Subject: New knee joint for our above-knee prosthesis range

We fit adults of up to 100 kg who walk indoors and around town, mostly at one steady pace. Many have weak hip muscles and are afraid of the knee giving way. We need a passive polycentric prosthetic knee joint with a lockable rotator, so that the wearer can turn the lower leg to dress or get into a car. We expect to fit 2,000 a year.

The knee must stay straight when weight comes on it, with no lock to operate, and bend to 120 degrees for sitting and kneeling. In the swing it must straighten by itself from at least 30 degrees, and the end of the swing should be cushioned. Our prosthetists want to set the straight position, the swing resistance and the return force with ordinary hex keys.

On top it takes our modular socket receiver: a pyramid with four flanks at 15 degrees, 12.6 mm across the neck, on a dome of 25 mm radius. Below it takes a 30 mm shin tube with a 2 mm wall, held so that we can remove it.

Please keep it within 190 mm high, 80 mm wide and 90 mm deep when straight, and under 1.4 kg. It must hold the static proof loads of ISO 10328 for 100 kg: 2,240 N at heel strike, 2,013 N at toe-off and 50 N m of twist with the rotator locked. A wearer sitting back on the fully bent knee puts 190 N m on it. The rotator's release should need no more than 20 N from a thumb.

It will see rain, sweat and grit, from -10 to 60 °C, and should last 3 million steps.

We are aiming for a works cost of about 450 euros. How and where it is made is up to you.

# The design

**What keeps the wearer upright**

The knee's momentary centre of rotation must lie well behind the load when straight, then move into the joint as it bends. Coordinates below are (rearward, up) in mm from the centre of the tube clamp's mouth.

| Choice | Alternative | Why it loses |
|---|---|---|
| Four-bar linkage | Two geared hinges | Their centre stays between the two axes, inside the joint; it can't start high above |
| | Six-bar linkage | Seven pivots instead of four, each with axle and bushes, against a 450 euro aim |
| Adjustable friction | Hydraulic cylinder | It adapts to pace, but these wearers keep one pace; seals and valves cost too much |
| Cast stainless steel | Milling from bar | The top ring alone needs a 0.82 kg slug (65 mm across, 32 long) for a piece under 0.23 kg |
| | Cast titanium | Lighter, but 1.4 kg is reachable in steel and the cost aim isn't in titanium |
| Bumper, then steel | Bumper alone | Stance load would sit on plastic, and the straight position would drift |

The pivots are A (1, 120.5) and D (18.5, 116) in the head, B (-17.5, 57) and C (10, 53) in the lower body. Two front links join A to B, one rear link joins C to D. Their lines cross at (35, 236), 54 mm behind the pyramid's axis, so weight straightens the knee. By 60 degrees the centre has dropped to about 105 mm up, inside the head.

**Where the loads go**

- Heel strike: the load line passes 109 mm ahead of the centre. Its vertical part gives 2,160 N × 0.109 m = 235 N m on the extension stop. The head turns 2.9 times as fast on the rear link as the knee does, and at its lowest setting the stop acts 14.4 mm from D: 235 / (2.9 × 0.0144) = 5.6 kN. With the stop at its highest setting the lever shrinks to 11.7 mm, and the force reaches 7 kN.
- Sitting back: 190 N m over the 27.8 mm between the front links' line and C is 6.8 kN at each lower pivot.
- The flexion stop acts about 18.5 mm from D, where the head turns only 0.73 degrees per degree of knee: 190 / (0.0185 × 0.73) = 14 kN. This sizes the head.

**Pivots that don't bind**

The 10 mm axles run in flanged graphite-bronze bushes, two at each pivot. D is loaded most: the flexion stop's 14 kN and C's 6.8 kN add up, by their directions, to about 11 kN there, and 11 kN over 2 × 10 × 10 mm is 55 MPa. Needle bearings would need seals against grit and would suffer from small swings. The front axles are pressed 3.8 mm into both links, so links and axles move as one frame; the screws pull the links onto the axle ends and can't pinch the boss. About 0.1 mm of end play remains.

**Landing straight**

Two polyurethane wedges give 6.5 degrees at D, or 2.2 degrees of knee. Then a steel rib in the head lands between them on a hardened plate. The plate's stem stands on an M8 screw, which raises it by up to 1.3 mm: 2 degrees of knee. The stem's O-ring groove, 5.2 mm across, carries 7 kN / 21 mm² = 330 MPa before bending, hence 48 HRC.

At 120 degrees two steel cheeks at the back of the head meet a lug on the rear link. Buttresses tie them to the head's ears.

**Bringing the shank forward**

A spring in the shin tube pushes a piston and short rod against the rear link, 10 mm ahead of C. It is 40.5 mm long when free and 29.3 as fitted. At 5.2 N/mm that is 58 N, and 58 N × 10 mm × 1.9 (rear link's turn per degree of knee) = 1.1 N m at the knee. Its 17-7 PH wire is a tenth stiffer than 304, so this rate takes 7.7 working coils instead of 7. Squeezed to about 20 mm at most, the spring stays clear of the 17.5 at which its coils touch. The rear link turns back beyond about 63 degrees, so the spring doesn't kick a seated wearer's shank out.

The friction sits at A. At C it would fade to nothing in mid-swing; at A the axle turns 2.8 degrees per degree of knee when straight and still 0.75 at 60. A shoe pressed with 90 N gives 90 × 0.3 × 5 mm = 0.14 N m, about 0.2 with bush drag, or 0.56 N m at the knee. The spring should keep the upper hand up to about 40 degrees.

**A rotator without rattle**

Ring, dome and pyramid are one casting, so no joint lies between pyramid and bearing. The ring runs on a bronze ring 62.8 mm across, as wide as the head allows. Tipping it with 190 N m pulls at least 190 / 0.030 = 6.3 kN on the central M8 screw, and up to 7 kN as the pressure spreads along the rim; the screw is tightened to about 12 kN. That preload clamps a sleeve to the ring, not the sliding faces. A shim sets 0.03 mm of play.

A wedge tooth with 8-degree flanks locks it. At 29 mm radius, 50 N m is 1.7 kN. The tooth can sink 0.8 mm deeper as it wears. Its spring gives 6.5 N locked and 16.4 N pressed.

**Pieces at 2,000 a year**

This volume pays for casting dies and two small moulds; the other pieces need jigs at most.

| Pieces | Material | Process and what it asks |
|---|---|---|
| Lower body, head, links, ring | Stainless 420, 34 HRC | Investment cast; cored pockets with rounded corners; milled, hardened, bores finished last |
| Axles | Stainless 420 | Turned, hardened, ground; both front axles alike |
| Stop plate, lock plunger | Stainless 420 | Turned or milled, hardened |
| Securing sleeve | Stainless 420 | Turned |
| Bumper | TPU | Injection moulded, with draft |
| Guard band | EPDM | Pressed in a mould |
| Housing, button | Aluminium 6061-T6 | Turned and milled, anodised |
| Piston, force plate | Acetal | Turned |
| Friction shoe | Phenolic laminate | Turned, saddle milled |
| Friction screw | Stainless 303 | Turned, socket broached |
| Push rod, bearing and thrust rings | Phosphor bronze | Laser cut flat |
| Race, lock cover | Spring steel 301 | Laser cut flat |
| Extension spring | Stainless 17-7 PH | Coiled, then hardened by ageing |
| Lock spring | Stainless 304 | Coiled |

All pieces of 420 must be passivated last. Bushes, disc springs, shim, pins, O-rings and the other screws are bought to standard sizes. There are no cables or hoses.

**Assembly and service**

1. Build the head with lock, ring, sleeve and central screw.
2. Build the rear link with stop, push rod and piston.
3. Fit bushes, guard and clamp screw to the lower body.
4. Join the rear link at C, then the head at D, pressing both axles in from the right.
5. Pass the left link with both front axles through the bushes; press on the right link and fit its screws.
6. Fit the brake from behind and the spring housing from below.

Stop and friction are set from outside. The spring is set with the tube removed.

**Check against the brief**

Two changes named below aren't in the model that follows yet: flexion stop and bumper; both hold up its release.

- Stays straight under weight: met; the centre is 54 mm behind the pyramid's axis, and still about 40 mm with the stop raised by 2 degrees.
- 120 degrees: met only at nominal sizes. The stop is drawn at exactly 120, and 0.1 mm at its faces shifts it by 0.4 degrees, so the stouter stop must meet a little later.
- Straightens itself from 30 degrees: to be tested; about 40 is expected at the light friction setting. Above 0.3 N m on axle A it may no longer do so, and the fitting instructions must say this.
- Cushioned end: missed on estimate, and to be tested. The bumper takes an estimated 1.8 J; a free swing from 60 degrees brings about 2.4 J, so steel will then touch. Its wedges must take a third more energy, by a harder grade, as the 1.5 mm of metal between their pocket and A's bore leaves no room for more height; trials must show how hard, since a harder grade also lands harder.
- Settings by hex key: met; stop and friction take a 4 mm key, the spring 2.5 mm.
- Pyramid and tube: met; the flanks stand at 15 degrees, 12.6 mm across the neck, on a 25 mm radius dome. An M6 screw clamps the tube in a 30 mm socket, and the spring housing's 24.5 mm collar clears the tube's 26 mm bore.
- Size: met, 170.4 high, 72.5 wide over the button, 79.7 deep, where 190, 80 and 90 are allowed.
- Mass: met on estimate as drawn. The design figure is 1.1 kg; the pieces add up to nearer 1.25 kg, against a limit of 1.4 kg. It must be added up again with the stouter stop.
- Heel and toe proof loads: to be tested.
- 50 N m twist: to be tested. The flanks push the tooth back with 1.7 kN × tan 8° = 0.24 kN, which friction must hold: a coefficient of 0.07 is needed at both flank and guide. If the tooth creeps back, its flanks need a smaller angle.
- 190 N m sitting back: to be tested. First local yield under the head's stop is estimated at 200 to 230 N m, a thin margin. The maximum-flexion test of ISO 10328 is missed on estimate, as its load is beyond this stop. The head's stop and buttresses must be made stouter until they pass it; how much has to be worked out, within the 0.15 kg left, and the rear link's lug, the pivots and the central screw checked for the same load.
- Release force: to be tested. The spring takes 16.4 N of the 20 N at full stroke; friction, and any twist left on the ring, add to it. If they take more than 3.6 N, the spring must be softer.
- Rain, grit, -10 to 60 °C: to be tested. Pockets drain and the metals resist rain, the clamp and stop screws only by their plating, but sweat can pit 420 steel, which must be passivated. The main pivots have no seals, and will need them if grit wears the bushes too fast.
- 3 million steps: to be tested. In 304 wire the extension spring would have only about 10 % in hand against fatigue. Should it break, the knee may still be bent when the foot lands, so it is coiled from 17-7 PH, which is about 15 % stronger once aged: 1.10 × 1.15 = 1.27, or an estimated quarter in hand.
- 450 euros: not costed; prices for castings, machining and bought parts must be added up before release. Castings, friction instead of hydraulics, flat laser-cut pieces and standard bushes serve it.

design.py (build123d, millimetres) builds the pieces and their assembly, and ends with product, the parts list, where each made piece names the folder of its shop programs. Its other words: bodies: what moves as one, the first standing still; joins: how the copies of a body hold; joints: a tree, each at 0 in the pose drawn; after: joints that move first; holds_by: the pair that keeps a setting, or hand, or load; stops: copies that meet at the end of a range; loops: pins that close a linkage; springs: their two ends; order: each copy with the way it comes from, and how far; show: about six seconds of the product at work; stands: false if it is held, hung or bolted down; mounted: what a wall, door or bench holds; part_of: the larger machine; in_place: wound, tied or threaded where it sits; carries: the load of its use; yearly: how many are made in a year; spec: the ratings, loads, sizes and flows of such a product; drives: what moves each axis; tolerances: datums, sizes and fits that matter, by piece. Part 1 of 2:

FILE: design.py
"""Polycentric prosthetic knee: a four-bar linkage with extension assist, swing friction and a locking rotator.

x runs along the pivots, y points rearward, z up. Side profiles and pivots are (y, z).
"""
import cmath
import functools
import math

from build123d import *


# ---------------------------------------------------------------- linkage
PIVOT_A = (1, 120.5)  # upper front
PIVOT_B = (-17.5, 57)  # lower front
PIVOT_C = (10, 53)  # lower rear
PIVOT_D = (18.5, 116)  # upper rear
FLEXION = 120
PIVOT_BORE, AXLE_D = 10, 9.97
PRESS = 0.02  # every axle is this tight in its seats
BUSH_OD, BUSH_L, COLLAR_D, COLLAR_T = 12, 10, 14, 1  # flanged bushes with the diameters of ISO 4379
END_PLAY = 0.1
BOSS_W = 40
REAR_W = 20
FORK_W = REAR_W + 2 * COLLAR_T + END_PLAY
FORK_CAST_W, FORK_LEAD_IN = 21, 0.6
LEAD_IN = 0.4
EAR_LEAD_IN = 0.7
CAST_EDGE_R = 0.8
CORE_FILLET = 0.8  # in the corners of cored pockets

# ---------------------------------------------------------------- lower body
TUBE_D, TUBE_DEPTH = 30, 35  # socket for the 30 mm modular shin tube, H8
NECK_D = 36
BAND_D, BAND_H, BAND_EDGE_R, BAND_BLEND = 38, 14, 0.8, 1.6
GUARD_Z, GUARD_H, GUARD_SEAT_D = 29.7, 2.7, 35
CLAMP_AT, LUG_R, LUG_W, LUG_BLEND = (21, 6.5), 6.5, 22, 14
CLAMP_SEAT_D, CLAMP_SEAT_X, M6_CLEAR = 10.5, 8.8, 6.6
SLIT_W, SLIT_SAW_D, SLIT_END = 2, 50, (35, 8)
# flare from the neck to the pivots: z, half width, front, rear, fullness in front, fullness behind
FLARE = [(GUARD_Z + GUARD_H, 18, 18, 18, 2, 2), (35.5, 18.5, 18.6, 18, 2.1, 2.05), (39, 19.6, 19.9, 18, 2.4, 2.25), (43, 21.4, 21.8, 18, 3, 2.5),
         (47, 23.4, 23.8, 18, 4, 2.7), (50.5, 25, 25.4, 17.8, 5, 2.8), (54, 26.5, 26.7, 17.5, 6, 2.9)]
BOSS_R = 10
CHEEK_W, CHEEK_CROWN = 35.6, (-5, 65.8)
RECESS = [(-17, 48), (-13.8, 41.2), (-7, 37.5), (0, 38.2), (5.2, 41.2), (8, 46)]
LOWER_EAR_W, LOWER_EAR_R, EAR_BLEND = 46, 9.3, 1.5
LOWER_EAR_FRONT = [(5.5, 63.4), (1.3, 59.5), (1.3, 49.7)]
EAR_BLEND_ZONE = [(-3, 42), (9, 42), (9, 62.7), (-3, 65.3)]
WINDOW_R = 2
WINDOW_FLOOR, WINDOW_FLOOR_R, WINDOW_FRONT = 40, 4, -9.4  # the neck is a closed ring up to this floor
LOWER_FORK_Y, LOWER_FORK_FOOT, LOWER_FORK_RUN_OUT, LOWER_FORK_MOUTH = 2.5, 46, 4, 61
CELLAR_TOP, CELLAR_R = 49, (17.5, 21.8)  # lightens the front of the flare
LOWER_SET_X = 17
HOUSING_THREAD, HOUSING_THREAD_Z = 22, 44.5  # M22 x 1

# ---------------------------------------------------------------- head, about the middle of its top face
HEAD_AT = (-19, 138)
DISC_D, DISC_H = 65, 11.5
HEAD_A = (PIVOT_A[0] - HEAD_AT[0], PIVOT_A[1] - HEAD_AT[1])
HEAD_D = (PIVOT_D[0] - HEAD_AT[0], PIVOT_D[1] - HEAD_AT[1])
BELLY, BELLY_R = [(-28.4, -10.5), (-28.4, -17.8), (27.5, -31.7)], (6.5, 40)
BOWL, BOWL_R, HORN_EDGE_R = [(31.8, -15.8), (11, -35)], 9, 1.5  # rounds the horns off
UPPER_EAR_W, UPPER_EAR_R = 39, 9.7
EAR_CUP_D, EAR_CUP_DEPTH = 12, 1
EAR_WEB = [(31.5, -10), (25, -6)]
FLANK_X, FLANK_Y, FLANK_R, FLANK_BLEND = 19.2, -25, 100, 5.5
LINK_RECESS = [(-3.5, -34), (8.4, -10)]
LINK_RELIEF_R = 10.5
PAD_D = 16
FRONT_POCKET_W, FRONT_POCKET_Y, FRONT_POCKET_R = 32.6, -13.8, 4.5
NOTCH_Y, NOTCH_Z, NOTCH_R = -27.5, -7, 3.5
DISH_R, DISH_TOP = 45, (-15, -20.1)
STOP_TIP = (4.1, 104.6)  # front edge of the extension stop, on the assembled knee
STOP_ANGLE = 45
STOP_BLOCK = [(17, -29), (21, -32.9)]
FORK_R = 9  # the fork is cored round the rear link's eye
FACE_SAW_D, FACE_SAW_W, FACE_SAW_AT, FACE_SAW_ANGLE = 45, 2, 15.2, -20  # the side cutter that faces the ears, placed from pivot D
NOSE_TIP, NOSE_SLOPE, NOSE_FACE = (44.2, -0.4), 60, 7.2  # flexion stop: its face lies 18 from pivot D
NOSE_W, NOSE_ROOT_W, NOSE_ROOT = 16.2, 29, (26, -13)
NOSE_TAPER_Y, NOSE_CROTCH_Z, NOSE_BLEND, BUTTRESS_Z = 35, -11.5, 3.2, (-7.2, -10)
NOSE_GAP, NOSE_GAP_Y, NOSE_GAP_R = 9.6, 30.8, 3
BRAKE_ANGLE, BRAKE_MOUTH, BRAKE_THREAD, BRAKE_BORE = 42, 19, 12.5, 8.25  # measured from pivot A
BRAKE_WALL = 1.3  # round the brake's bore, where it passes the cored pockets
CORE_R, CORE_DEPTH, SHELF_DEPTH, RIB_T, RIB_ANGLES = (10, 29.6), 10, 5.2, 2, (0, -55, -125)  # cored pockets
KEEL_W, KEEL_Y = 4.5, 24  # ties the hub to the solid metal round the brake and under the nose
RACE_SEAT_D, RACE_T = 63, 1
HUB_BORE, HUB_BUSH_OD, HUB_BUSH_L = 14.4, 16, 10
WELL_D, WELL_Z = 23, -14.5
HOLLOW_W, HOLLOW_L, HOLLOW_R = 32, 23.8, 10
DRAIN_D, DRAINS = 2.5, [(-13.8, 0), (12, -6), (12, 6), (0, -20), (-23.5, -12), (-14.5, 11.8)]  # one in each pocket
LOCK_W, LOCK_X, LOCK_FLOOR, LOCK_R, LOCK_WALL = 10, (-28.2, -10.5), -9.5, 1.6, 3
COVER_X, COVER_W, COVER_T, COVER_SCREW, COVER_BOSS_D, COVER_SCREW_L, M3_CLEAR = (-17.7, -10.7), 22, 1, (-14.2, 7.6), 5.6, 5, 3.4
STEM_BORE, STEM_CLEAR, STEM_Z = 5, 5.2, -5.2  # the stem stands clear in the head, so pocket and cover guide the lock

# ---------------------------------------------------------------- rotator
RING_GAP, RING_H, RING_EDGE_R = 0.4, 12.6, 3.2
KNURL_Z, KNURL_H, KNURL_DEPTH, KNURL_COUNT, KNURL_ROWS = 2.6, 5.8, 0.35, 88, 6
SKIRT_D, SKIRT_H, VAULT_Z, VAULT_R = 59.4, 9.8, 7.8, 19.5  # the web tapers from 4.8 under the dome to 2.8 at the skirt
NOTCH_PAD_X = -27.6  # the skirt is thicker round the lock's notch
BEARING_OD, BEARING_ID, BEARING_T = 62.8, 59, 1.5  # as wide as the rims of head and ring
RING_BOSS_D, RING_BOSS_Z, PILOT_BORE, PILOT_Z = 17.2, 2.5, 14, 6.8  # the sleeve is centred in this bore and clamped against its floor
SHIM_OD, SHIM_ID, SHIM_T, ROTATOR_PLAY = 13.8, 8.1, 0.5, 0.03  # DIN 988 8 x 14, picked in steps of 0.05 for this end play
RING_THREAD_Z, RING_DRILL_Z, M8_CLEAR = 20.5, 22.5, 8.5
DOME_D, DOME_FLATS, DOME_R, DOME_CENTRE = 38, 33.5, 25, -3  # modular pyramid adapter: R25 dome
PYRAMID_NECK, PYRAMID_TAPER, PYRAMID_ROOT_R = 12.6, 15, 2  # modular pyramid adapter: four flanks at 15 degrees
PYRAMID_FOOT_D, PYRAMID_TOP_D, PYRAMID_EDGE_R = 17, 20.2, 2.8
CAP_D, CAP_H, CAP_EDGE_R = 10.5, 0.7, 0.4
PYRAMID_WAIST_Z, PYRAMID_NECK_Z, PYRAMID_TOP_Z = 23.2, 23.7, 32
SLEEVE_D, FLANGE_D, FLANGE_T, THRUST_T = 13.96, 22, 3, 1.5
CONE_L, FLANGE_LAND, THRUST_ID = 2, 1, 14.2
ORING_Z, ORING_GROOVE_D, ORING_GROOVE_W = -12.4, 12.1, 2.1  # an O-ring 12 x 1.5 keeps grit out of the bush from below
STROKE = 3.5  # of the release button
PLUNGER_X, PLUNGER_W, PLUNGER_PLAY, POST_X = (-27.2, -14.3), 9.97, 0.08, -21.5
TOOTH_X, TOOTH_Z, TOOTH_W, TOOTH_TAPER, TOOTH_R = -30.3, (1.8, 6.3), 6, 8, 0.5  # the wedge can follow wear for 0.8
NOTCH_END, NOTCH_CORNER, NOTCH_H = -31.1, 0.8, 6.4
LOCK_SET_X, LOCK_SPRING_X, LOCK_SPRING_SEAT = -25, -20.5, 6.3
BUTTON_W, BUTTON_H, BUTTON_T, BUTTON_R, BUTTON_EDGE_R = 21, 10.4, 4, 2, 1
STEM_D, STEM_L, STEM_FLAT, STEM_FLAT_L = 4.95, 14.5, 0.5, 5.5

# ---------------------------------------------------------------- front links, about pivot B
LINK_T, LINK_W, LINK_EYE_R, LINK_CHAMFER, LINK_BLEND = 6, 18.2, 9.5, 1.6, 1.8
LINK_LEAN, LINK_STRAIGHT = 10, 32
LINK_A = (PIVOT_A[0] - PIVOT_B[0], PIVOT_A[1] - PIVOT_B[1])
LINK_X = BOSS_W / 2 + COLLAR_T + END_PLAY / 2
SOCKET_D, SOCKET_DEPTH, SOCKET_LEAD_IN = AXLE_D - PRESS, 3.8, 0.3  # the axle is pressed in down to the floor
SINK_D, SINK_HOLE = 11.4, 7.4
FRONT_AXLE_L = 2 * (LINK_X + SOCKET_DEPTH)
AXLE_THREAD, AXLE_MOUTH_D = 13, SINK_HOLE  # the screw's cone seats in the link and stands clear of this mouth
LOWER_AXLE_SUNK, UPPER_AXLE_SUNK = 0.8, 1.2  # of the rear axles' ends in their ears
AXLE_HEAD_D, AXLE_HEAD_X = PIVOT_BORE + PRESS, FORK_W / 2 + 0.4  # a rear axle passes freely through the right ear, which grips only its head
AXLE_SEAT, AXLE_SEAT_W, AXLE_SCREW_L = 4.1, 5, 5  # flats for the M4 set screws, which carry no load and only keep the lower axle from walking

# ---------------------------------------------------------------- rear link, about pivot C
REAR_D = (PIVOT_D[0] - PIVOT_C[0], PIVOT_D[1] - PIVOT_C[1])
REAR_EYE_R, REAR_FRONT, REAR_BACK, REAR_KNEE_Z = 8.5, STOP_TIP[0] - PIVOT_C[0], 8.6, 38
BROW_H, BROW_OUT = 2.4, 0.6
LUG_RIB_W, LUG_FADE_Z = 18.5, 26  # the lug that meets the nose
ROD_PIN, ROD_PIN_L, ROD_NOSE_R, ROD_SLOT_W, ROD_SLOT_Y = (-10, 3.5), 12, 3.3, 3.5, -7
FRONT_PANEL_W, FRONT_PANEL_Z, FRONT_PANEL_DEPTH = 16.5, (10, 27), 2
SIDE_POCKET_Y, SIDE_POCKET_Z, REAR_WEB = (-1.9, 5.5), (8.5, 37), 2.5  # leave an I-section

# ---------------------------------------------------------------- extension stop: places lie so far along its face from the front edge, and so far below it
BUMPER_EDGE = 1.4
SEAT_DEPTH, SEAT_R = 2.8, 1.5
STOP_PLATE_T, STOP_PLATE_SPAN, STOP_PLATE_CHAMFER = 3, (1.5, 9.2), 0.6
STOP_STEM_D, STOP_STEM_L, STOP_STEM_ROOT, STOP_BORE, STOP_MOUTH = 6.7, 7.5, 0.4, 6.8, 0.4  # the bore is smooth where the link bends most
STOP_RING_AT, STOP_GROOVE_D, STOP_GROOVE_W, STOP_GROOVE_R = 3, 5.2, 1.4, 0.5  # an O-ring 5 x 1 keeps the stem in and the thread dry
STOP_SCREW_AT, STOP_SCREW_L, STOP_THREAD, STOP_SPOT_D = 4.9, 8, (8.2, 17), 8.5  # the screw lifts the plate by up to 1.3, which is 2 degrees of flexion
BUMPER_ROOM_R, BUMPER_ROOF, BUMPER_ROOM_FILLET = 17.7, 190, 1.2  # the head's pocket for the bumper is a sector about pivot D
BUMPER_SQUEEZE = 6.5  # degrees about pivot D: 1.5 on the stop screw's axis, a quarter of the bumper's height
STOP_LAND_W, STOP_LAND_R = 4, 25  # the crowned rib in that pocket
STOP_LAND_AT = 3.8  # where the rib meets the seated plate; as the plate is lifted it lands further back, over the stem's axis at half lift
BUMPER_X, BUMPER_R, APRON_T, BUMPER_DRAFT = (2.5, 9.5), 16.6, 0.6, 2
PEG_X, PEG_D, PEG_HOLE = 7, 2.6, 2.5

# ---------------------------------------------------------------- swing brake on axle A, which turns all through the swing
SHOE_D, SHOE_T, SHOE_LIP, SHOE_PIN_D, SHOE_PIN_L = 8.1, 2.2, 3.6, 3.1, 7.75
DISC_OD, DISC_ID, DISC_T, DISC_CONE, DISC_NEST, DISC_PACKS = 8, 3.2, 0.5, 0.2, 3, 5  # DIN 2093 8 x 3.2 x 0.5, nested in threes
DISCS_FITTED = 8.44  # 90 N and 0.2 N m on the axle as set, so that the spring straightens the knee; one turn of the screw goes from 0 to 990 N and 2.3 N m
BRAKE_SCREW_D, BRAKE_PITCH, BRAKE_SCREW_L, BRAKE_KEY, BRAKE_KEY_DEPTH = 9, 0.75, 4.5, 4, 2.5  # M9 x 0.75, the largest that passes between race and fork

# ---------------------------------------------------------------- extension assist
ROD_L, ROD_T, ROD_EYE_R, ROD_W = 15, 3, 2.6, 4
ROD_BORE, CLEVIS_BORE, PISTON_PIN_BORE = 3.05, 3, 2.95  # for 3 m6 pins: running, tight in steel (K7), tight in acetal
PISTON_D, PISTON_L, PISTON_CUP_D, PISTON_CUP_L, PISTON_PIN_Z, PISTON_SLOT_DEPTH, VENT_D = 18.3, 15.6, 15.7, 8.5, 13, 5.8, 2
PISTON_CROWN = 2.6  # chamfer that clears the rear link with the bumper squeezed
HOUSING_Z, HOUSING_L, HOUSING_BORE, HOUSING_MOUTH, HOUSING_FLOOR, HOUSING_OD = 0.2, 42.8, 18.5, 0.5, 4, 21.5
HOUSING_COLLAR_D, HOUSING_COLLAR_T, HOUSING_RELIEF_D, HOUSING_RELIEF_W, HOUSING_FLATS, HOUSING_FLAT_L = 24.5, 2.5, 20.6, 2, 17, 3
ADJUSTER_D, ADJUSTER_L = 5, 6  # it backs off by 2 and goes in by 1
HOUSING_DRAIN_D, HOUSING_DRAIN_X = 2, 5.5
PLATE_Z, PLATE_D, PLATE_T, PLATE_SPIGOT_D, PLATE_SPIGOT_H = 6.2, 17.5, 1.5, 11.4, 2.5
SPRING_WIRE, SPRING_OD, SPRING_COILS, SPRING_FREE = 1.8, 15.4, 7.7, 40.5
LOCK_SPRING_WIRE, LOCK_SPRING_OD, LOCK_SPRING_COILS, LOCK_SPRING_FREE = 0.7, 6, 5, 12.3

# ---------------------------------------------------------------- guard: z, half width, rear, fullness
GUARD_D, GUARD_WALL, GUARD_GRIP = 39.4, 1.6, 0.8
SHIELD = [(GUARD_Z + 0.2, 19.5, 21.2, 2.2), (32.5, 20.3, 23.2, 2.45), (36, 21.2, 24.5, 2.65), (39.5, 21.9, 25, 2.75), (43.2, 22.6, 25.2, 2.75)]
SHIELD_EDGE = [(0, GUARD_Z), (0.6, 35.3), (6.5, 43)]
SHIELD_SLOT, SHIELD_SLOT_W = [(5.6, 37), (8.2, 40.3)], 2

# ---------------------------------------------------------------- worked out
RING_Z = HEAD_AT[1] + RING_GAP
THRUST_Z = HEAD_AT[1] + WELL_Z - ROTATOR_PLAY - THRUST_T
SLEEVE_Z = THRUST_Z - FLANGE_T - CONE_L
SHIM_Z = RING_Z + PILOT_Z - SHIM_T
SLEEVE_L = SHIM_Z - SLEEVE_Z
PLUNGER_FOOT, PLUNGER_HEEL = LOCK_FLOOR + PLUNGER_PLAY / 2, -RACE_T - PLUNGER_PLAY / 2
DISCS_AT = AXLE_D / 2 + SHOE_T
DISCS_FREE = DISC_PACKS * (DISC_NEST * DISC_T + DISC_CONE)
ORING_SEAT = HEAD_AT[1] + ORING_Z - SLEEVE_Z
ROD_TOP = (PIVOT_C[0] + ROD_PIN[0], PIVOT_C[1] + ROD_PIN[1])
WRIST_Z = ROD_TOP[1] - ROD_L
PISTON_Z = WRIST_Z - PISTON_PIN_Z
SPRING_Z = PLATE_Z + PLATE_T
SPRING_FITTED = PISTON_Z + PISTON_CUP_L - SPRING_Z
LOCK_SPRING_FITTED = LOCK_X[1] - LOCK_SPRING_X
BUTTON_X = -DISC_D / 2 - STROKE
UP = (Align.CENTER, Align.CENTER, Align.MIN)
DOWN = (Align.CENTER, Align.CENTER, Align.MAX)
FAR = 60  # length of cuts that run right out of a piece


def step(point, length, angle):
    """The point that lies so far from another, at that angle."""
    return (point[0] + length * math.cos(math.radians(angle)), point[1] + length * math.sin(math.radians(angle)))


def linkage(flexion):
    """How far the front links and the rear link have swung forward at that flexion, in degrees."""
    a, b, c, d = (complex(*p) for p in (PIVOT_A, PIVOT_B, PIVOT_C, PIVOT_D))
    span = c - b - (d - a) * cmath.rect(1, -math.radians(flexion))
    opening = math.acos((abs(a - b) ** 2 + abs(span) ** 2 - abs(d - c) ** 2) / (2 * abs(a - b) * abs(span)))
    front = cmath.rect(abs(a - b), cmath.phase(span) + opening)
    return math.degrees(cmath.phase(front / (a - b))), math.degrees(cmath.phase((front - span) / (d - c)))


def tangent_angle(centre, radius, point):
    """Where the line from a point below a circle touches its rear side."""
    to = complex(*point) - complex(*centre)
    return math.degrees(cmath.phase(to) + math.acos(radius / abs(to)))


def on_stop(along, depth):
    """A point of the rear link, so far behind the extension stop's front edge and so far below its face."""
    return step(step((REAR_FRONT, STOP_TIP[1] - PIVOT_C[1]), along, STOP_ANGLE), depth, STOP_ANGLE - 90)


def on_rear_link(point):
    """Where a point of the head lies on the rear link at full flexion."""
    place = complex(*REAR_D) + (complex(*point) - complex(*HEAD_D)) * cmath.rect(1, -math.radians(FOLD))
    return (place.real, place.imag)


def on_head(point, squeeze=0):
    """The point of the head that meets a point of the rear link, once the bumper is squeezed by that angle."""
    place = complex(*HEAD_D) + (complex(*point) - complex(*REAR_D)) * cmath.rect(1, -math.radians(squeeze))
    return (place.real, place.imag)


FOLD = FLEXION + linkage(FLEXION)[1]  # the head's turn on the rear link
BACK_ANGLE = tangent_angle(REAR_D, REAR_EYE_R, (REAR_BACK, REAR_KNEE_Z))
NOSE_HEEL = step(NOSE_TIP, -NOSE_FACE, NOSE_SLOPE)
PLATE_FACE = SEAT_DEPTH - STOP_PLATE_T
TOOTH_SLOPE = math.tan(math.radians(TOOTH_TAPER))


def on_axis(pivot, x=0.0, way=1):
    """A plane on a pivot's axis, facing along it."""
    return Plane((x, *pivot), x_dir=(0, 1, 0), z_dir=(way, 0, 0))


def edges_where(shape, test):
    """The edges whose middles pass a test."""
    return [edge for edge in shape.edges() if test(edge @ 0.5)]


def oval(z, half, front, rear, full_front, full_rear):
    """A level section between an ellipse (fullness 2) and a rectangle."""
    points = []
    for k in range(48):
        c, s = math.cos(math.tau * (k - 12) / 48), math.sin(math.tau * (k - 12) / 48)
        depth, n = (rear, full_rear) if s > 0 else (front, full_front)
        r = (abs(c) ** n + abs(s) ** n) ** (-1 / n)
        points.append((half * r * c, depth * r * s, z))
    return Face(Wire([Edge.make_spline(points, periodic=True, parameters=list(range(49)))]))


def pivot_bore(pivot, d, width, lead_in, left_d=None):
    """A reamed bore along x with a chamfer at each mouth; its left half may be smaller."""
    r, w = d / 2, width / 2
    left = [(0, r), (0, left_d / 2), (lead_in + r - left_d / 2 - w, left_d / 2)] if left_d else [(lead_in - w, r)]
    with BuildPart() as bore:
        with BuildSketch(Plane((0, *pivot))):
            Polygon((-w - 1, 0), (w + 1, 0), (w + 1, r + lead_in), (w, r + lead_in), (w - lead_in, r), *left, (-w, r + lead_in), (-w - 1, r + lead_in), align=None)
        revolve(axis=Axis((0, *pivot), (1, 0, 0)))
    return bore.part


# ================================================================ lower body
@functools.cache
def lower_skin(stock=0.0):
    """The outside of the lower body; stock lies on the faces that are machined."""
    with BuildPart() as clamp:
        with BuildSketch(Plane.XY.offset(-1)) as plan:
            Circle(BAND_D / 2)
            Rectangle(LUG_W, FAR, align=(Align.CENTER, Align.MIN))
            fillet([v for v in plan.vertices() if 1 < v.Y < BAND_D / 2], LUG_BLEND)
        extrude(amount=BAND_H + 2)
        with BuildSketch(Plane.YZ):
            with BuildLine():
                heel, brow, fall = step(CLAMP_AT, LUG_R, -90), step(CLAMP_AT, LUG_R, 72), (CLAMP_AT[0] - 7, BAND_H)
                Polyline(heel, (-FAR, 0), (-FAR, BAND_H), fall)
                Spline(fall, brow, tangents=((1, 0), step((0, 0), 1, -18)))
                ThreePointArc(brow, step(CLAMP_AT, LUG_R, 0), heel)
            make_face()
        extrude(amount=BAND_D, both=True, mode=Mode.INTERSECT)
        walls = [f for f in clamp.faces() if f.geom_type != GeomType.EXTRUSION and abs(f.normal_at().Z) < 0.01 and f.center().Y < CLAMP_AT[0] + 4]
        fillet([e for f in walls for e in f.edges() if abs((e % 0.5).Z) < 0.999 or e.geom_type != GeomType.LINE], BAND_EDGE_R)
    with BuildPart() as recess:
        with BuildSketch(Plane.YZ.offset(CHEEK_W / 2)):
            with BuildLine():
                Spline(RECESS)
                Polyline(RECESS[-1], (FAR, RECESS[-1][1]), (FAR, 2 * FAR), (RECESS[0][0], 2 * FAR), RECESS[0])
            make_face()
        extrude(amount=FAR)
        fillet(recess.faces().sort_by(Axis.X)[0].edges().filter_by(GeomType.BSPLINE), 1.2)
    top_angle = 81
    with BuildPart() as body:
        loft([oval(*row) for row in FLARE])
        Box(BOSS_W - 2 * CAST_EDGE_R - 0.1, 2 * FAR, 2 * FAR, align=UP, mode=Mode.INTERSECT)
        add([recess.part, recess.part.mirror(Plane.YZ)], mode=Mode.SUBTRACT)
        # cheeks between the two lower pivots
        with BuildSketch(Plane.YZ):
            with BuildLine():
                crest, heel = step(PIVOT_B, BOSS_R - 0.05, 90), step(PIVOT_C, LOWER_EAR_R - 0.1, top_angle)
                Polyline(crest, (PIVOT_B[0], RECESS[0][1]), (PIVOT_C[0], RECESS[0][1]), heel)
                ThreePointArc(heel, CHEEK_CROWN, crest)
            make_face()
        extrude(amount=CHEEK_W / 2, both=True)
        # boss of pivot B
        with BuildPart() as boss, Locations(on_axis(PIVOT_B)):
            Cylinder(BOSS_R, BOSS_W)
            fillet(boss.edges().filter_by(GeomType.CIRCLE), CAST_EDGE_R)
            Cylinder(BOSS_R - CAST_EDGE_R, BOSS_W + 2 * stock)
        # ears of pivot C
        with BuildPart():
            with BuildSketch(Plane.YZ) as ear:
                with BuildLine():
                    Polyline(step(PIVOT_C, LOWER_EAR_R, top_angle), *LOWER_EAR_FRONT)
                    ThreePointArc(LOWER_EAR_FRONT[-1], step(PIVOT_C, LOWER_EAR_R, -40), step(PIVOT_C, LOWER_EAR_R, top_angle))
                make_face()
                fillet([v for v in ear.vertices() if v.X < PIVOT_C[0]], 2.5)
            ears = extrude(amount=LOWER_EAR_W / 2, both=True, mode=Mode.PRIVATE)
            add(ears.fillet(0.9, ears.edges().filter_by(Plane.YZ)))
        # blends from the ears' fronts into the cheeks
        with BuildPart(mode=Mode.PRIVATE) as blend:
            extrude(ear.sketch, amount=CHEEK_W / 2 + EAR_BLEND + 0.2, dir=(1, 0, 0))
            with Locations((0, *PIVOT_C)):
                Box(CHEEK_W, FAR, FAR)
            fillet(edges_where(blend, lambda p: abs(p.X - CHEEK_W / 2) < 0.01 and math.dist((p.Y, p.Z), PIVOT_C) < 2 * LOWER_EAR_R), EAR_BLEND)
            with BuildSketch(Plane.YZ.offset(CHEEK_W / 2 - 1)):
                Polygon(*EAR_BLEND_ZONE, align=None)
            extrude(amount=FAR, dir=(1, 0, 0), mode=Mode.INTERSECT)
        add([blend.part, blend.part.mirror(Plane.YZ)])
        # neck, with its blend into the band and the guard's groove
        with BuildSketch(Plane.XZ) as neck:
            r, g, b = NECK_D / 2, GUARD_SEAT_D / 2, BAND_D / 2 - 0.3
            Polygon((0, -stock), (r, -stock), (r, BAND_H / 2), (b, BAND_H - 2), (b, BAND_H - 0.2), (r, BAND_H + BAND_BLEND / 2), (r, GUARD_Z), (g, GUARD_Z), (g, GUARD_Z + GUARD_H + 1), (0, GUARD_Z + GUARD_H + 1), align=None)
            fillet(neck.vertices().sort_by_distance((r, BAND_H + BAND_BLEND / 2, 0))[0], BAND_BLEND)
        revolve(axis=Axis.Z)
        add(clamp.part)
    return body.part


@functools.cache
def lower_window():
    """The cored room for the rear link and the piston, open to the rear."""
    with BuildPart() as cellar:
        with Locations((0, 0, WINDOW_FLOOR)):
            Cone(*CELLAR_R, CELLAR_TOP - WINDOW_FLOOR, align=UP)
        fillet(cellar.edges().filter_by(GeomType.CIRCLE), CORE_FILLET)
        Box(FAR, FAR, FAR, align=(Align.CENTER, Align.MIN, Align.MIN))
        with BuildSketch(Plane.XZ) as trough:
            with Locations((0, WINDOW_FLOOR)):
                Rectangle(FORK_CAST_W, CELLAR_TOP - WINDOW_FLOOR, align=(Align.CENTER, Align.MIN))
            fillet(trough.vertices().group_by(Axis.Y)[0], WINDOW_FLOOR_R)
        extrude(amount=FAR, both=True, mode=Mode.INTERSECT)
    with BuildPart() as window:
        with BuildSketch(Plane.YZ):
            with BuildLine():
                lip, crest = step(PIVOT_B, BOSS_R - 0.6, 30), step(PIVOT_B, BOSS_R + 0.1, 88)
                foot = (PIVOT_B[0], CELLAR_TOP - 0.1)
                Polyline(crest, (crest[0], 2 * FAR), (FAR, 2 * FAR), (FAR, CELLAR_TOP - 2), (PIVOT_B[0], CELLAR_TOP - 2), foot)
                TangentArc(foot, (WINDOW_FRONT, foot[1] + WINDOW_FRONT - foot[0]), tangent=(1, 0))
                Line((WINDOW_FRONT, foot[1] + WINDOW_FRONT - foot[0]), (WINDOW_FRONT, lip[1]))
                ThreePointArc((WINDOW_FRONT, lip[1]), step(PIVOT_B, BOSS_R - 0.5, 60), crest)
            make_face()
        extrude(amount=FORK_CAST_W / 2, both=True)
        with BuildSketch(Plane.XY):
            with Locations((0, PIVOT_B[0] + 0.5)):
                RectangleRounded(FORK_CAST_W, 2 * FAR, WINDOW_R, align=(Align.CENTER, Align.MIN))
        extrude(amount=2 * FAR, mode=Mode.INTERSECT)
        add(cellar.part)
    return window.part


def make_lower_body():
    with BuildPart() as body:
        add(lower_skin())
        add(lower_window(), mode=Mode.SUBTRACT)
        # tube socket and the spring housing's thread
        with BuildSketch(Plane.XZ):
            r, t = TUBE_D / 2, HOUSING_THREAD / 2
            Polygon((0, 0), (r + EAR_LEAD_IN, 0), (r, EAR_LEAD_IN), (r, TUBE_DEPTH), (t, TUBE_DEPTH), (t, HOUSING_THREAD_Z), (0, HOUSING_THREAD_Z), align=None)
        revolve(axis=Axis.Z, mode=Mode.SUBTRACT)
        # thrust faces of the fork, with a lead-in at the top
        with BuildSketch(Plane.XZ.offset(-LOWER_FORK_Y)) as faces:
            w, mouth = FORK_W / 2, FORK_W / 2 + FORK_LEAD_IN
            half = [(w, LOWER_FORK_FOOT - LOWER_FORK_RUN_OUT), (w, LOWER_FORK_MOUTH), (mouth, LOWER_FORK_MOUTH + 3 * FORK_LEAD_IN), (mouth, 2 * FAR)]
            Polygon(*half, *[(-x, z) for x, z in half[::-1]], align=None)
            fillet(faces.vertices().group_by(Axis.Y)[0], LOWER_FORK_RUN_OUT)
        extrude(amount=-FAR, mode=Mode.SUBTRACT)
        add(pivot_bore(PIVOT_B, BUSH_OD, BOSS_W, LEAD_IN), mode=Mode.SUBTRACT)
        add(pivot_bore(PIVOT_C, PIVOT_BORE, LOWER_EAR_W, EAR_LEAD_IN, SOCKET_D), mode=Mode.SUBTRACT)
        with Locations(*[(side * LOWER_SET_X, *PIVOT_C) for side in (1, -1)]):
            Cylinder(2, FAR, align=UP, mode=Mode.SUBTRACT)
        # clamp: screw seat, clearance hole, M6 thread, slit
        with Locations(on_axis(CLAMP_AT, CLAMP_SEAT_X)):
            Cylinder(CLAMP_SEAT_D / 2, FAR, align=UP, mode=Mode.SUBTRACT)
            Cylinder(M6_CLEAR / 2, CLAMP_SEAT_X, align=DOWN, mode=Mode.SUBTRACT)
            Cylinder(3, FAR, align=DOWN, mode=Mode.SUBTRACT)
        with BuildSketch(Plane.YZ):
            with Locations((SLIT_END[0], SLIT_END[1] - FAR / 2)):
                SlotCenterToCenter(FAR, SLIT_SAW_D, rotation=90)
        extrude(amount=SLIT_W / 2, both=True, mode=Mode.SUBTRACT)
    return body.part


# ================================================================ head
HEAD_STOP_TIP = (STOP_TIP[0] - HEAD_AT[0], STOP_TIP[1] - HEAD_AT[1])
ROOF_ANGLE = BACK_ANGLE + FOLD  # the fork's roof follows the rear link's back at full flexion
ROOF_FOOT = step(HEAD_D, FORK_R, ROOF_ANGLE)
FACE_SAW = step(HEAD_D, FACE_SAW_AT, FACE_SAW_ANGLE)


def roof(z):
    """The point of the fork's roof at that height."""
    return (ROOF_FOOT[0] + (z - ROOF_FOOT[1]) / math.tan(math.radians(ROOF_ANGLE - 90)), z)


def brake_plane(distance):
    """A plane on the friction screw's axis, so far from pivot A, facing out of the head."""
    return Plane((0, *step(HEAD_A, distance, BRAKE_ANGLE)), x_dir=(1, 0, 0), z_dir=(0, *step((0, 0), 1, BRAKE_ANGLE)))


@functools.cache
def head_skin(stock=0.0):
    """The outside of the head; stock lies on the faces that are machined."""
    ear_low, ear_top = step(HEAD_D, UPPER_EAR_R, -90), step(HEAD_D, UPPER_EAR_R, 80)
    with BuildPart() as flank:
        with Locations((FLANK_X + FLANK_R, FLANK_Y, 0.7 - DISC_H)):
            Cylinder(FLANK_R, FAR, align=DOWN)
        fillet(flank.edges().sort_by(Axis.Z)[-1], FLANK_BLEND)
    with BuildPart() as belly:
        with BuildSketch(Plane.YZ) as outline:
            with BuildLine():
                Polyline(*BELLY, ear_low)
                ThreePointArc(ear_low, step(HEAD_D, UPPER_EAR_R, 0), ear_top)
                ThreePointArc(ear_top, *EAR_WEB)
                Polyline(EAR_WEB[-1], (HEAD_A[0], EAR_WEB[-1][1]), (HEAD_A[0], BELLY[0][1]), BELLY[0])
            make_face()
            for corner, radius in zip(BELLY[1:], BELLY_R):
                fillet(outline.vertices().sort_by_distance((*corner, 0))[0], radius)
        extrude(amount=DISC_D / 2, both=True)
        with BuildPart(mode=Mode.INTERSECT) as bowl:
            with BuildSketch(Plane.XZ) as half:
                Polygon((0, 0), (BOWL[0][0], 0), *BOWL, (0, BOWL[-1][1]), align=None)
                fillet(half.vertices().sort_by_distance((*BOWL[0], 0))[0], BOWL_R)
            revolve(axis=Axis.Z)
            with Locations((0, FRONT_POCKET_Y / 2, 0)):
                Box(DISC_D - 4, FAR + DISC_D, FAR, align=(Align.CENTER, Align.MIN, Align.MAX))
        # hollow flanks, and the recess in which the front links lie
        with BuildPart(mode=Mode.PRIVATE) as side:
            add(flank.part)
            with BuildSketch(Plane.YZ.offset(UPPER_EAR_W / 2)):
                Polygon(LINK_RECESS[0], (FAR, LINK_RECESS[0][1]), (FAR, 0), (LINK_RECESS[1][0], 0), LINK_RECESS[1], align=None)
            extrude(amount=DISC_D / 2, dir=(1, 0, 0))
        add([side.part, side.part.mirror(Plane.YZ)], mode=Mode.SUBTRACT)
        fillet(edges_where(belly, lambda p: abs(abs(p.X) - UPPER_EAR_W / 2) < 0.01 and p.Y > EAR_WEB[-1][0]), CAST_EDGE_R)
    with BuildPart() as head:
        with Locations((0, 0, stock)):
            Cylinder(DISC_D / 2, DISC_H + stock, align=DOWN)
        chamfer(head.edges().sort_by(Axis.Z)[0], 0.3)
        add(belly.part)
        fillet(edges_where(head, lambda p: abs(p.X) > FLANK_X - 0.1 and p.Y < 0 and p.Z < BOWL[0][1] - 0.5), HORN_EDGE_R)
        # relief in the rim round the links' eyes, and the thrust pads of pivot A
        with BuildSketch(Plane.YZ.offset(UPPER_EAR_W / 2), mode=Mode.PRIVATE) as relief:
            with Locations(HEAD_A):
                Circle(LINK_RELIEF_R)
                Rectangle(FAR, 2 * LINK_RELIEF_R, align=(Align.MIN, Align.CENTER))
        cut = extrude(relief.sketch, amount=DISC_D / 2, mode=Mode.PRIVATE)
        add([cut, cut.mirror(Plane.YZ)], mode=Mode.SUBTRACT)
        with Locations(on_axis(HEAD_A)):
            Cylinder(PAD_D / 2, BOSS_W + 2 * stock)
        # block of the extension stop
        with BuildSketch(Plane.YZ):
            Polygon(*STOP_BLOCK, HEAD_STOP_TIP, step(HEAD_STOP_TIP, 8, STOP_ANGLE), (STOP_BLOCK[0][0], HEAD_STOP_TIP[1] + 6), align=None)
        extrude(amount=REAR_W / 2, both=True)
        add(head_nose())
        # gap between the nose's cheeks, at whose end the friction screw's hole begins
        with BuildPart(mode=Mode.SUBTRACT):
            with BuildSketch(Plane.YZ):
                mouth = step(HEAD_A, BRAKE_MOUTH, BRAKE_ANGLE)
                high, low = step(mouth, NOSE_GAP, BRAKE_ANGLE + 90), step(mouth, NOSE_GAP, BRAKE_ANGLE - 90)
                Polygon(low, (FAR, low[1]), (FAR, high[1]), high, align=None)
            extrude(amount=NOSE_GAP, both=True)
            with BuildSketch(Plane.XY.offset(high[1])):
                with Locations((0, NOSE_GAP_Y)):
                    RectangleRounded(NOSE_GAP, FAR, NOSE_GAP_R, align=(Align.CENTER, Align.MIN))
            extrude(amount=-FAR, mode=Mode.INTERSECT)
    return head.part


def head_nose():
    """The flexion stop, which grows from the rim; a buttress on each side ties it to the ears, which pull against it."""
    crotch, ear = roof(NOSE_CROTCH_Z), step(HEAD_D, UPPER_EAR_R + 0.1, 65)
    with BuildPart() as nose:
        with BuildSketch(Plane.YZ) as side:
            Polygon(NOSE_ROOT, ear, crotch, roof(NOSE_HEEL[1]), NOSE_HEEL, NOSE_TIP, (NOSE_ROOT[0], NOSE_TIP[1]), align=None)
            fillet(side.vertices().sort_by(Axis.X)[-1], 0.4)
            fillet(side.vertices().sort_by_distance((*crotch, 0))[0], NOSE_BLEND)
        extrude(amount=NOSE_ROOT_W / 2, both=True)
        with BuildPart(mode=Mode.INTERSECT):
            root, tip = NOSE_ROOT_W / 2, NOSE_W / 2
            with BuildSketch():
                half = [(root, NOSE_ROOT[0]), (root, NOSE_TAPER_Y), (tip, NOSE_TIP[0])]
                Polygon(*half, *[(-x, y) for x, y in half[::-1]], align=None)
            extrude(amount=-FAR)
            with BuildSketch(Plane.XZ):
                half = [(FORK_CAST_W / 2, BUTTRESS_Z[0]), (root, BUTTRESS_Z[1]), (root, -FAR)]
                Polygon(*half, *[(-x, z) for x, z in half[::-1]], align=None)
            extrude(amount=FAR, both=True)
    return nose.part


@functools.cache
def head_fork():
    """The cored room between the ears, open to the rear, with the bumper's pocket in its front wall."""
    with BuildPart() as fork:
        with BuildSketch(Plane.YZ):
            with BuildLine():
                corner, lip = (step(HEAD_D, BUMPER_ROOM_R, angle) for angle in (BUMPER_ROOF, 180 + STOP_ANGLE))
                Polyline(lip, HEAD_D, corner)
                RadiusArc(corner, lip, -BUMPER_ROOM_R)
            make_face()
        extrude(amount=FORK_CAST_W / 2, both=True)
        fillet(edges_where(fork, lambda p: p.Z > lip[1] + 0.1 and abs(p.Z - HEAD_D[1] - p.Y + HEAD_D[0]) > 0.1), BUMPER_ROOM_FILLET)
        # the rib that lands on the stop plate
        with BuildSketch(Plane.YZ):
            with Locations(on_head(on_stop(STOP_LAND_AT, PLATE_FACE - STOP_LAND_R), BUMPER_SQUEEZE)):
                Circle(STOP_LAND_R)
        extrude(amount=STOP_LAND_W / 2, both=True, mode=Mode.SUBTRACT)
        with BuildSketch(Plane.YZ):
            high, low, top = step(HEAD_STOP_TIP, 12, STOP_ANGLE), step(HEAD_STOP_TIP, -3, STOP_ANGLE), roof(NOSE_HEEL[1] - 1)
            Polygon(low, (FAR, low[1]), (FAR, top[1]), top, ROOF_FOOT, high, align=None)
            with Locations(HEAD_D):
                Circle(FORK_R)
        extrude(amount=FORK_CAST_W / 2, both=True)
        # lead-in for the bushes' flanges
        with BuildSketch(Plane.XY.offset(HEAD_D[1])):
            w, y = FORK_W / 2, HEAD_D[0] + UPPER_EAR_R - FORK_LEAD_IN
            Polygon((1 - w, y - 1), (w - 1, y - 1), (w + 2, y + 2), (-w - 2, y + 2), align=None)
        extrude(amount=FORK_R, both=True)
    return fork.part


@functools.cache
def head_front_pocket():
    """The pocket between the horns, with its notch in the rim."""
    roof = -DISC_H - 0.2
    with BuildPart() as pocket:
        with BuildSketch(Plane.YZ) as side:
            Polygon((-FAR, -FAR), (FRONT_POCKET_Y, -FAR), (FRONT_POCKET_Y, roof - 0.8), (NOTCH_Y + 0.5, roof), (NOTCH_Y, NOTCH_Z), (-FAR, NOTCH_Z), align=None)
            fillet([v for v in side.vertices() if v.X > -FAR + 1 and v.Y > -FAR + 1], 2.2)
        extrude(amount=FAR / 2, both=True)
        with BuildSketch(Plane.XZ) as front:
            with Locations((0, NOTCH_Z + 0.1)):
                Rectangle(FRONT_POCKET_W, FAR, align=(Align.CENTER, Align.MAX))
            fillet(front.vertices().group_by(Axis.Y)[-1], NOTCH_R)
        extrude(amount=FAR, mode=Mode.INTERSECT)
        with BuildSketch(Plane.XY) as plan:
            with Locations((0, FRONT_POCKET_Y + 0.1)):
                Rectangle(FRONT_POCKET_W + 0.2, FAR, align=(Align.CENTER, Align.MAX))
            fillet(plan.vertices().group_by(Axis.Y)[-1], FRONT_POCKET_R)
        extrude(amount=-FAR, mode=Mode.INTERSECT)
    return pocket.part


@functools.cache
def head_dish():
    """The hollow round the central screw, and its dished mouth."""
    with BuildPart() as dish:
        with Locations(Location((0, DISH_TOP[0], DISH_TOP[1] - DISH_R), (90, 0, -90))):
            Sphere(DISH_R)
        with BuildSketch(Plane.XY.offset(WELL_Z - 0.4)):
            RectangleRounded(HOLLOW_W, HOLLOW_L, HOLLOW_R)
        extrude(amount=-DISH_R)
        fillet(dish.edges().group_by(Axis.Z)[-1], CORE_FILLET)
    return dish.part


@functools.cache
def head_pockets(stock=0.0):
    """The cored pockets under the rotator; they are shallower over the notch in front, over the links' eyes and over the brake."""
    with BuildSketch() as plan:
        Circle(CORE_R[1])
        Circle(CORE_R[0], mode=Mode.SUBTRACT)
        Rectangle(FAR, LOCK_W + 2 * LOCK_WALL, align=(Align.MAX, Align.CENTER), mode=Mode.SUBTRACT)
        with Locations((COVER_SCREW[0] + FAR / 8, 0)):
            RectangleRounded(FAR / 4 + COVER_BOSS_D, 2 * COVER_SCREW[1] + COVER_BOSS_D, COVER_BOSS_D / 2, mode=Mode.SUBTRACT)
        for angle in RIB_ANGLES:
            Rectangle(FAR, RIB_T, rotation=angle, align=(Align.MIN, Align.CENTER), mode=Mode.SUBTRACT)
        Rectangle(KEEL_W, FAR, align=(Align.CENTER, Align.MIN), mode=Mode.SUBTRACT)
        with Locations((0, KEEL_Y)):
            Rectangle(FAR, FAR, align=(Align.CENTER, Align.MIN), mode=Mode.SUBTRACT)
    with BuildPart() as pockets:
        for face in plan.faces():
            extrude(Pos(0, 0, stock) * Face(face.outer_wire().offset_2d(-1.5).offset_2d(1.5)), amount=CORE_DEPTH + stock, dir=(0, 0, -1))
        fillet(pockets.edges().group_by(Axis.Z)[0], CORE_FILLET)
        with Locations((0, NOTCH_Y + RIB_T, -SHELF_DEPTH)):
            Box(FAR, FAR, FAR, align=(Align.CENTER, Align.MAX, Align.MAX), mode=Mode.SUBTRACT)
        with Locations(*[on_axis(HEAD_A, side * (UPPER_EAR_W / 2 - RIB_T), side) for side in (1, -1)]):
            Cylinder(LINK_RELIEF_R + RIB_T, FAR, align=UP, mode=Mode.SUBTRACT)
        with Locations(brake_plane(0)):
            Cylinder(BRAKE_BORE / 2 + BRAKE_WALL, BRAKE_MOUTH, align=UP, mode=Mode.SUBTRACT)
    return pockets.part


def head_casting(stock=0.0):
    """The head as cast, before its pockets and holes."""
    with BuildPart() as head:
        add(head_skin(stock))
        add(head_front_pocket(), mode=Mode.SUBTRACT)
        add(head_dish(), mode=Mode.SUBTRACT)
        underside = [f for f in head.faces() if f.normal_at().Z < -0.9 and f.center().Z < WELL_Z - 5 and f.center().Y < HOLLOW_L / 2]
        fillet([e for f in underside for e in edges_where(f, lambda p: abs(p.X) < FRONT_POCKET_W / 2 + 0.05 and p.Y < HOLLOW_L / 2 + 0.5)], CAST_EDGE_R)
        add(head_fork(), mode=Mode.SUBTRACT)
    return head.part

def make_head():
    with BuildPart() as head:
        add(head_casting())
        # thrust faces of the ears
        with Locations(*[on_axis(FACE_SAW, side * FORK_W / 2, side) for side in (1, -1)]):
            Cylinder(FACE_SAW_D / 2, FACE_SAW_W, align=DOWN, mode=Mode.SUBTRACT)
        add(head_pockets(), mode=Mode.SUBTRACT)
        # seat of the race, bore of the rotator, well for its screw
        with BuildSketch(Plane.XZ):
            r, b, s = HUB_BUSH_OD / 2, HUB_BORE / 2, RACE_SEAT_D / 2
            Polygon((0, 0), (0, -FAR), (WELL_D / 2, -FAR), (WELL_D / 2, WELL_Z), (b + EAR_LEAD_IN, WELL_Z), (b, WELL_Z + EAR_LEAD_IN), (b, -RACE_T - HUB_BUSH_L), (r, -RACE_T - HUB_BUSH_L),
                    (r, -RACE_T - LEAD_IN), (r + LEAD_IN, -RACE_T), (s, -RACE_T), (s, 0), align=None)
        revolve(axis=Axis.Z, mode=Mode.SUBTRACT)
        # pocket of the lock, M3 threads of its cover, the drains, and the hole for the button's stem
        with BuildSketch(Plane.XY):
            with Locations((sum(LOCK_X) / 2, 0)):
                RectangleRounded(LOCK_X[1] - LOCK_X[0], LOCK_W, LOCK_R)
        extrude(amount=LOCK_FLOOR, mode=Mode.SUBTRACT)
        with Locations(*[(COVER_SCREW[0], side * COVER_SCREW[1], -RACE_T) for side in (1, -1)]):
            Cylinder(1.5, COVER_SCREW_L, align=DOWN, mode=Mode.SUBTRACT)
            Cylinder(1.25, COVER_SCREW_L + 1.5, align=DOWN, mode=Mode.SUBTRACT)
        with Locations(*DRAINS):
            Cylinder(DRAIN_D / 2, FAR, align=DOWN, mode=Mode.SUBTRACT)
        with Locations(on_axis((0, STEM_Z), LOCK_X[0] + 2, -1)):
            Cylinder(STEM_CLEAR / 2, FAR, align=UP, mode=Mode.SUBTRACT)
        add(pivot_bore(HEAD_A, BUSH_OD, BOSS_W, LEAD_IN), mode=Mode.SUBTRACT)
        add(pivot_bore(HEAD_D, PIVOT_BORE, UPPER_EAR_W - 2 * EAR_CUP_DEPTH, LEAD_IN, SOCKET_D), mode=Mode.SUBTRACT)
        for side in (1, -1):
            r = EAR_CUP_D / 2
            add(on_axis(HEAD_D, side * UPPER_EAR_W / 2, side) * turned((0, 0), (r + LEAD_IN, 0), (r, -LEAD_IN), (r, -EAR_CUP_DEPTH), (0, -EAR_CUP_DEPTH)), mode=Mode.SUBTRACT)
        # guide of the brake's shoe and discs, and the fine thread of its screw
        with Locations(brake_plane(0)):
            Cylinder(BRAKE_BORE / 2, BRAKE_MOUTH, align=UP, mode=Mode.SUBTRACT)
        with Locations(brake_plane(BRAKE_THREAD)):
            Cylinder(BRAKE_SCREW_D / 2, BRAKE_MOUTH, align=UP, mode=Mode.SUBTRACT)
    return head.part


# ================================================================ front links
@functools.cache
def link_blank(stock=0.0):
    """The right front link without its holes; the inner face lies at x = 0."""
    with BuildLine(mode=Mode.PRIVATE) as spine:
        shank = Line((0, 0), step((0, 0), LINK_STRAIGHT, 90 - LINK_LEAN))
        TangentArc(shank @ 1, LINK_A, tangent=shank % 1)
    with BuildPart() as link:
        with BuildSketch(Plane((0, 0, 0), x_dir=(1, 0, 0), z_dir=(0, *step((0, 0), 1, 90 - LINK_LEAN)))) as section:
            with Locations((-stock, 0)):
                Rectangle(LINK_T + stock, LINK_W, align=(Align.MIN, Align.CENTER))
            chamfer(section.vertices().group_by(Axis.X)[-1], LINK_CHAMFER)
            fillet(section.vertices().filter_by_position(Axis.X, 1, LINK_T + 1), LINK_BLEND)
        sweep(path=Plane.YZ * spine.wire())
        with BuildPart() as eyes:
            with BuildSketch(Plane.YZ.offset(-stock)):
                with Locations((0, 0), LINK_A):
                    Circle(LINK_EYE_R)
            extrude(amount=LINK_T + stock)
            fillet(eyes.edges().group_by(Axis.X)[-1], CAST_EDGE_R)
    return link.part


def make_right_link():
    with BuildPart() as link:
        add(link_blank())
        # socket of the axle, and countersink of its screw
        r, hole, sink = SOCKET_D / 2, SINK_HOLE / 2, SINK_D / 2
        socket = turned((0, 0), (r + SOCKET_LEAD_IN, 0), (r, SOCKET_LEAD_IN), (r, SOCKET_DEPTH), (hole, SOCKET_DEPTH), (hole, LINK_T - sink + hole), (sink + 1, LINK_T + 1), (0, LINK_T + 1))
        with Locations(on_axis((0, 0)), on_axis(LINK_A)):
            add(socket, mode=Mode.SUBTRACT)
    return link.part


def make_left_link():
    with BuildPart() as link:
        add(make_right_link())
        mirror(about=Plane.YZ, mode=Mode.REPLACE)
    return link.part


# ================================================================ rear link
@functools.cache
def rear_blank(stock=0.0):
    """The rear link before its panels and holes; stock lies on both sides."""
    with BuildPart() as link:
        with BuildSketch(Plane.YZ) as side:
            edge, corner = on_stop(-BUMPER_EDGE, BUMPER_EDGE), on_stop(SEAT_DEPTH - 2 * BUMPER_EDGE, SEAT_DEPTH)
            brow = [(REAR_FRONT - BROW_OUT, edge[1] - BROW_H), (REAR_FRONT, edge[1] - BROW_H - 2 * BROW_OUT)]
            Polygon((REAR_FRONT, 0), step((0, 0), REAR_EYE_R - 0.5, -30), (REAR_BACK, 0), (REAR_BACK, REAR_KNEE_Z), step(REAR_D, REAR_EYE_R, BACK_ANGLE), REAR_D,
                    on_stop(STOP_PLATE_SPAN[1] + 3, SEAT_DEPTH), corner, edge, *brow, align=None)
            fillet([v for v in side.vertices() if abs(v.Y - REAR_KNEE_Z) < 0.01], 30)
            with Locations(REAR_D):
                Circle(REAR_EYE_R)
            fillet([side.vertices().sort_by_distance((*end, 0))[0] for end in (corner, on_stop(STOP_PLATE_SPAN[1], SEAT_DEPTH))], SEAT_R)
            Circle(REAR_EYE_R)
        extrude(amount=REAR_W / 2 + stock, both=True)
        # nose for the push rod, as wide as its pin
        with BuildSketch(Plane.YZ):
            with Locations(ROD_PIN):
                Circle(ROD_NOSE_R)
            Polygon(step(ROD_PIN, ROD_NOSE_R, 215), step((0, 0), REAR_EYE_R - 0.1, 215), (0, 0), (0, ROD_PIN[1] + ROD_NOSE_R), step(ROD_PIN, ROD_NOSE_R, 90), align=None)
        extrude(amount=ROD_PIN_L / 2, both=True)
        fillet(edges_where(link, lambda p: abs(abs(p.X) - ROD_PIN_L / 2) < 0.01 and (math.hypot(p.Y, p.Z) < REAR_EYE_R + 0.01 or abs(p.Y - REAR_FRONT) < 0.01)), CORE_FILLET)
        # lug of the flexion stop, which fades into the back
        with BuildSketch(Plane.YZ) as lug:
            tip, heel = on_rear_link(step(NOSE_TIP, 0.5, NOSE_SLOPE)), on_rear_link(step(NOSE_HEEL, -1, NOSE_SLOPE))
            Polygon((REAR_BACK - 1, LUG_FADE_Z - 5), tip, heel, (REAR_BACK - 1, heel[1]), align=None)
            fillet(lug.vertices().sort_by_distance((*tip, 0))[0], 2)
        extrude(amount=LUG_RIB_W / 2, both=True)
    return link.part


@functools.cache
def rear_panel():
    """The cored panel in the front of the rear link."""
    with BuildPart() as panel:
        with BuildSketch(Plane.XZ.offset(-REAR_FRONT - FRONT_PANEL_DEPTH)):
            with Locations((0, sum(FRONT_PANEL_Z) / 2)):
                RectangleRounded(FRONT_PANEL_W, FRONT_PANEL_Z[1] - FRONT_PANEL_Z[0], 2)
        extrude(amount=FRONT_PANEL_DEPTH + 2)
        fillet(panel.faces().sort_by(Axis.Y)[-1].edges(), 1)
    return panel.part


@functools.cache
def rear_pockets():
    """The cored pocket in each side of the rear link."""
    with BuildPart() as pockets:
        with BuildSketch(Plane.YZ.offset(REAR_WEB / 2)):
            with Locations((sum(SIDE_POCKET_Y) / 2, sum(SIDE_POCKET_Z) / 2)):
                SlotOverall(SIDE_POCKET_Z[1] - SIDE_POCKET_Z[0], SIDE_POCKET_Y[1] - SIDE_POCKET_Y[0], rotation=90)
        extrude(amount=REAR_W / 2)
        fillet(pockets.faces().sort_by(Axis.X)[0].edges(), 1.2)
        mirror(about=Plane.YZ)
    return pockets.part


def stop_plane(depth=0.0):
    """A plane on the stop screw's axis, so far below the stop's face, facing into the rear link."""
    return Plane((0, *on_stop(STOP_SCREW_AT, depth)), x_dir=(1, 0, 0), z_dir=(0, *step((0, 0), 1, STOP_ANGLE - 90)))


def make_rear_link():
    with BuildPart() as link:
        add(rear_blank())
        add([rear_panel(), rear_pockets()], mode=Mode.SUBTRACT)
        add([pivot_bore(p, BUSH_OD, REAR_W, LEAD_IN) for p in ((0, 0), REAR_D)], mode=Mode.SUBTRACT)
        # clevis of the push rod
        with Locations(on_axis(ROD_PIN)):
            Cylinder(CLEVIS_BORE / 2, FAR, mode=Mode.SUBTRACT)
        with Locations((0, ROD_SLOT_Y, 0)):
            Box(ROD_SLOT_W, FAR, 3 * REAR_EYE_R, align=(Align.CENTER, Align.MAX, Align.CENTER), mode=Mode.SUBTRACT)
        # guide of the stop plate's stem, and behind it the M8 thread of the stop screw
        r, spot, (start, end) = STOP_BORE / 2, STOP_SPOT_D / 2, STOP_THREAD
        with Locations(stop_plane()):
            add(turned((0, SEAT_DEPTH - 1), (r + STOP_MOUTH, SEAT_DEPTH - 1), (r + STOP_MOUTH, SEAT_DEPTH), (r, SEAT_DEPTH + STOP_MOUTH), (r, start), (4, start), (4, end), (spot, end), (spot, FAR), (0, FAR)), mode=Mode.SUBTRACT)
    return link.part


def make_stop_plate():
    """Backs the bumper, and takes the head's rib once that is squeezed. Its stem points along +z, is guided in the rear link and stands on the stop screw."""
    r, root, tip, groove = STOP_STEM_D / 2, STOP_PLATE_T, STOP_PLATE_T + STOP_STEM_L, STOP_PLATE_T + STOP_RING_AT
    with BuildPart() as plate:
        with BuildSketch(Plane.XZ) as half:
            Polygon((0, 0), (REAR_W / 2, 0), (REAR_W / 2, root), (r, root), (r, tip - LEAD_IN), (r - LEAD_IN, tip), (0, tip), align=None)
            fillet(half.vertices().sort_by_distance((r, root, 0))[0], STOP_STEM_ROOT)
            with Locations((STOP_GROOVE_D / 2, groove)):
                RectangleRounded(2, STOP_GROOVE_W, STOP_GROOVE_R, align=(Align.MIN, Align.CENTER), mode=Mode.SUBTRACT)
        revolve(axis=Axis.Z)
        # its sides; the rear one is chamfered to clear the fillet of its seat
        with BuildSketch(Plane.YZ):
            front, rear = (STOP_SCREW_AT - along for along in STOP_PLATE_SPAN)
            Polygon((front, 0), (front, tip), (rear + STOP_PLATE_CHAMFER, tip), (rear + STOP_PLATE_CHAMFER, root), (rear, root - STOP_PLATE_CHAMFER), (rear, 0), align=None)
        extrude(amount=REAR_W, both=True, mode=Mode.INTERSECT)
        with Locations((PEG_X, 0), (-PEG_X, 0)):
            Cylinder(PEG_HOLE / 2, STOP_PLATE_T, align=UP, mode=Mode.SUBTRACT)
    return plate.part


def make_bumper():
    """Two wedges of polyurethane, Shore 60 D, that take 1.8 J at 2 kN at the end of the swing and have room to bulge; an apron joins them. They stand toward -z on the stop plate."""
    front, rear = (STOP_SCREW_AT - along for along in STOP_PLATE_SPAN)
    pivot = stop_plane(PLATE_FACE).to_local_coords(Vector(0, *REAR_D))
    slope, draft = 180 + STOP_ANGLE - BUMPER_ROOF, math.tan(math.radians(BUMPER_DRAFT))
    crest, heel = (step((pivot.Y, pivot.Z), radius, -slope) for radius in (BUMPER_R, (rear + 0.2 - pivot.Y) / math.cos(math.radians(slope))))
    with BuildPart() as bumper:
        with BuildSketch(Plane.YZ):
            hem = STOP_PLATE_T - 0.1
            Polygon((rear, 0), (front, 0), (front + 0.1, hem), (front + APRON_T, hem), (front + APRON_T + 0.1, 0), crest, heel, align=None)
        extrude(amount=REAR_W / 2, both=True)
        with BuildSketch(Plane.XZ):
            (inner, outer), taper = BUMPER_X, -crest[1] * draft
            half = [(0, 0), (inner, 0), (inner + taper, crest[1]), (outer - taper, crest[1]), (outer, 0), (outer - 0.1, hem)]
            Polygon(*half, *[(-x, z) for x, z in half[:0:-1]], align=None)
        extrude(amount=FAR, both=True, mode=Mode.INTERSECT)
        with Locations((PEG_X, 0), (-PEG_X, 0)):
            add(turned((0, 0), (PEG_D / 2, 0), (PEG_D / 2, hem - LEAD_IN), (PEG_D / 2 - LEAD_IN, hem), (0, hem)))
    return bumper.part
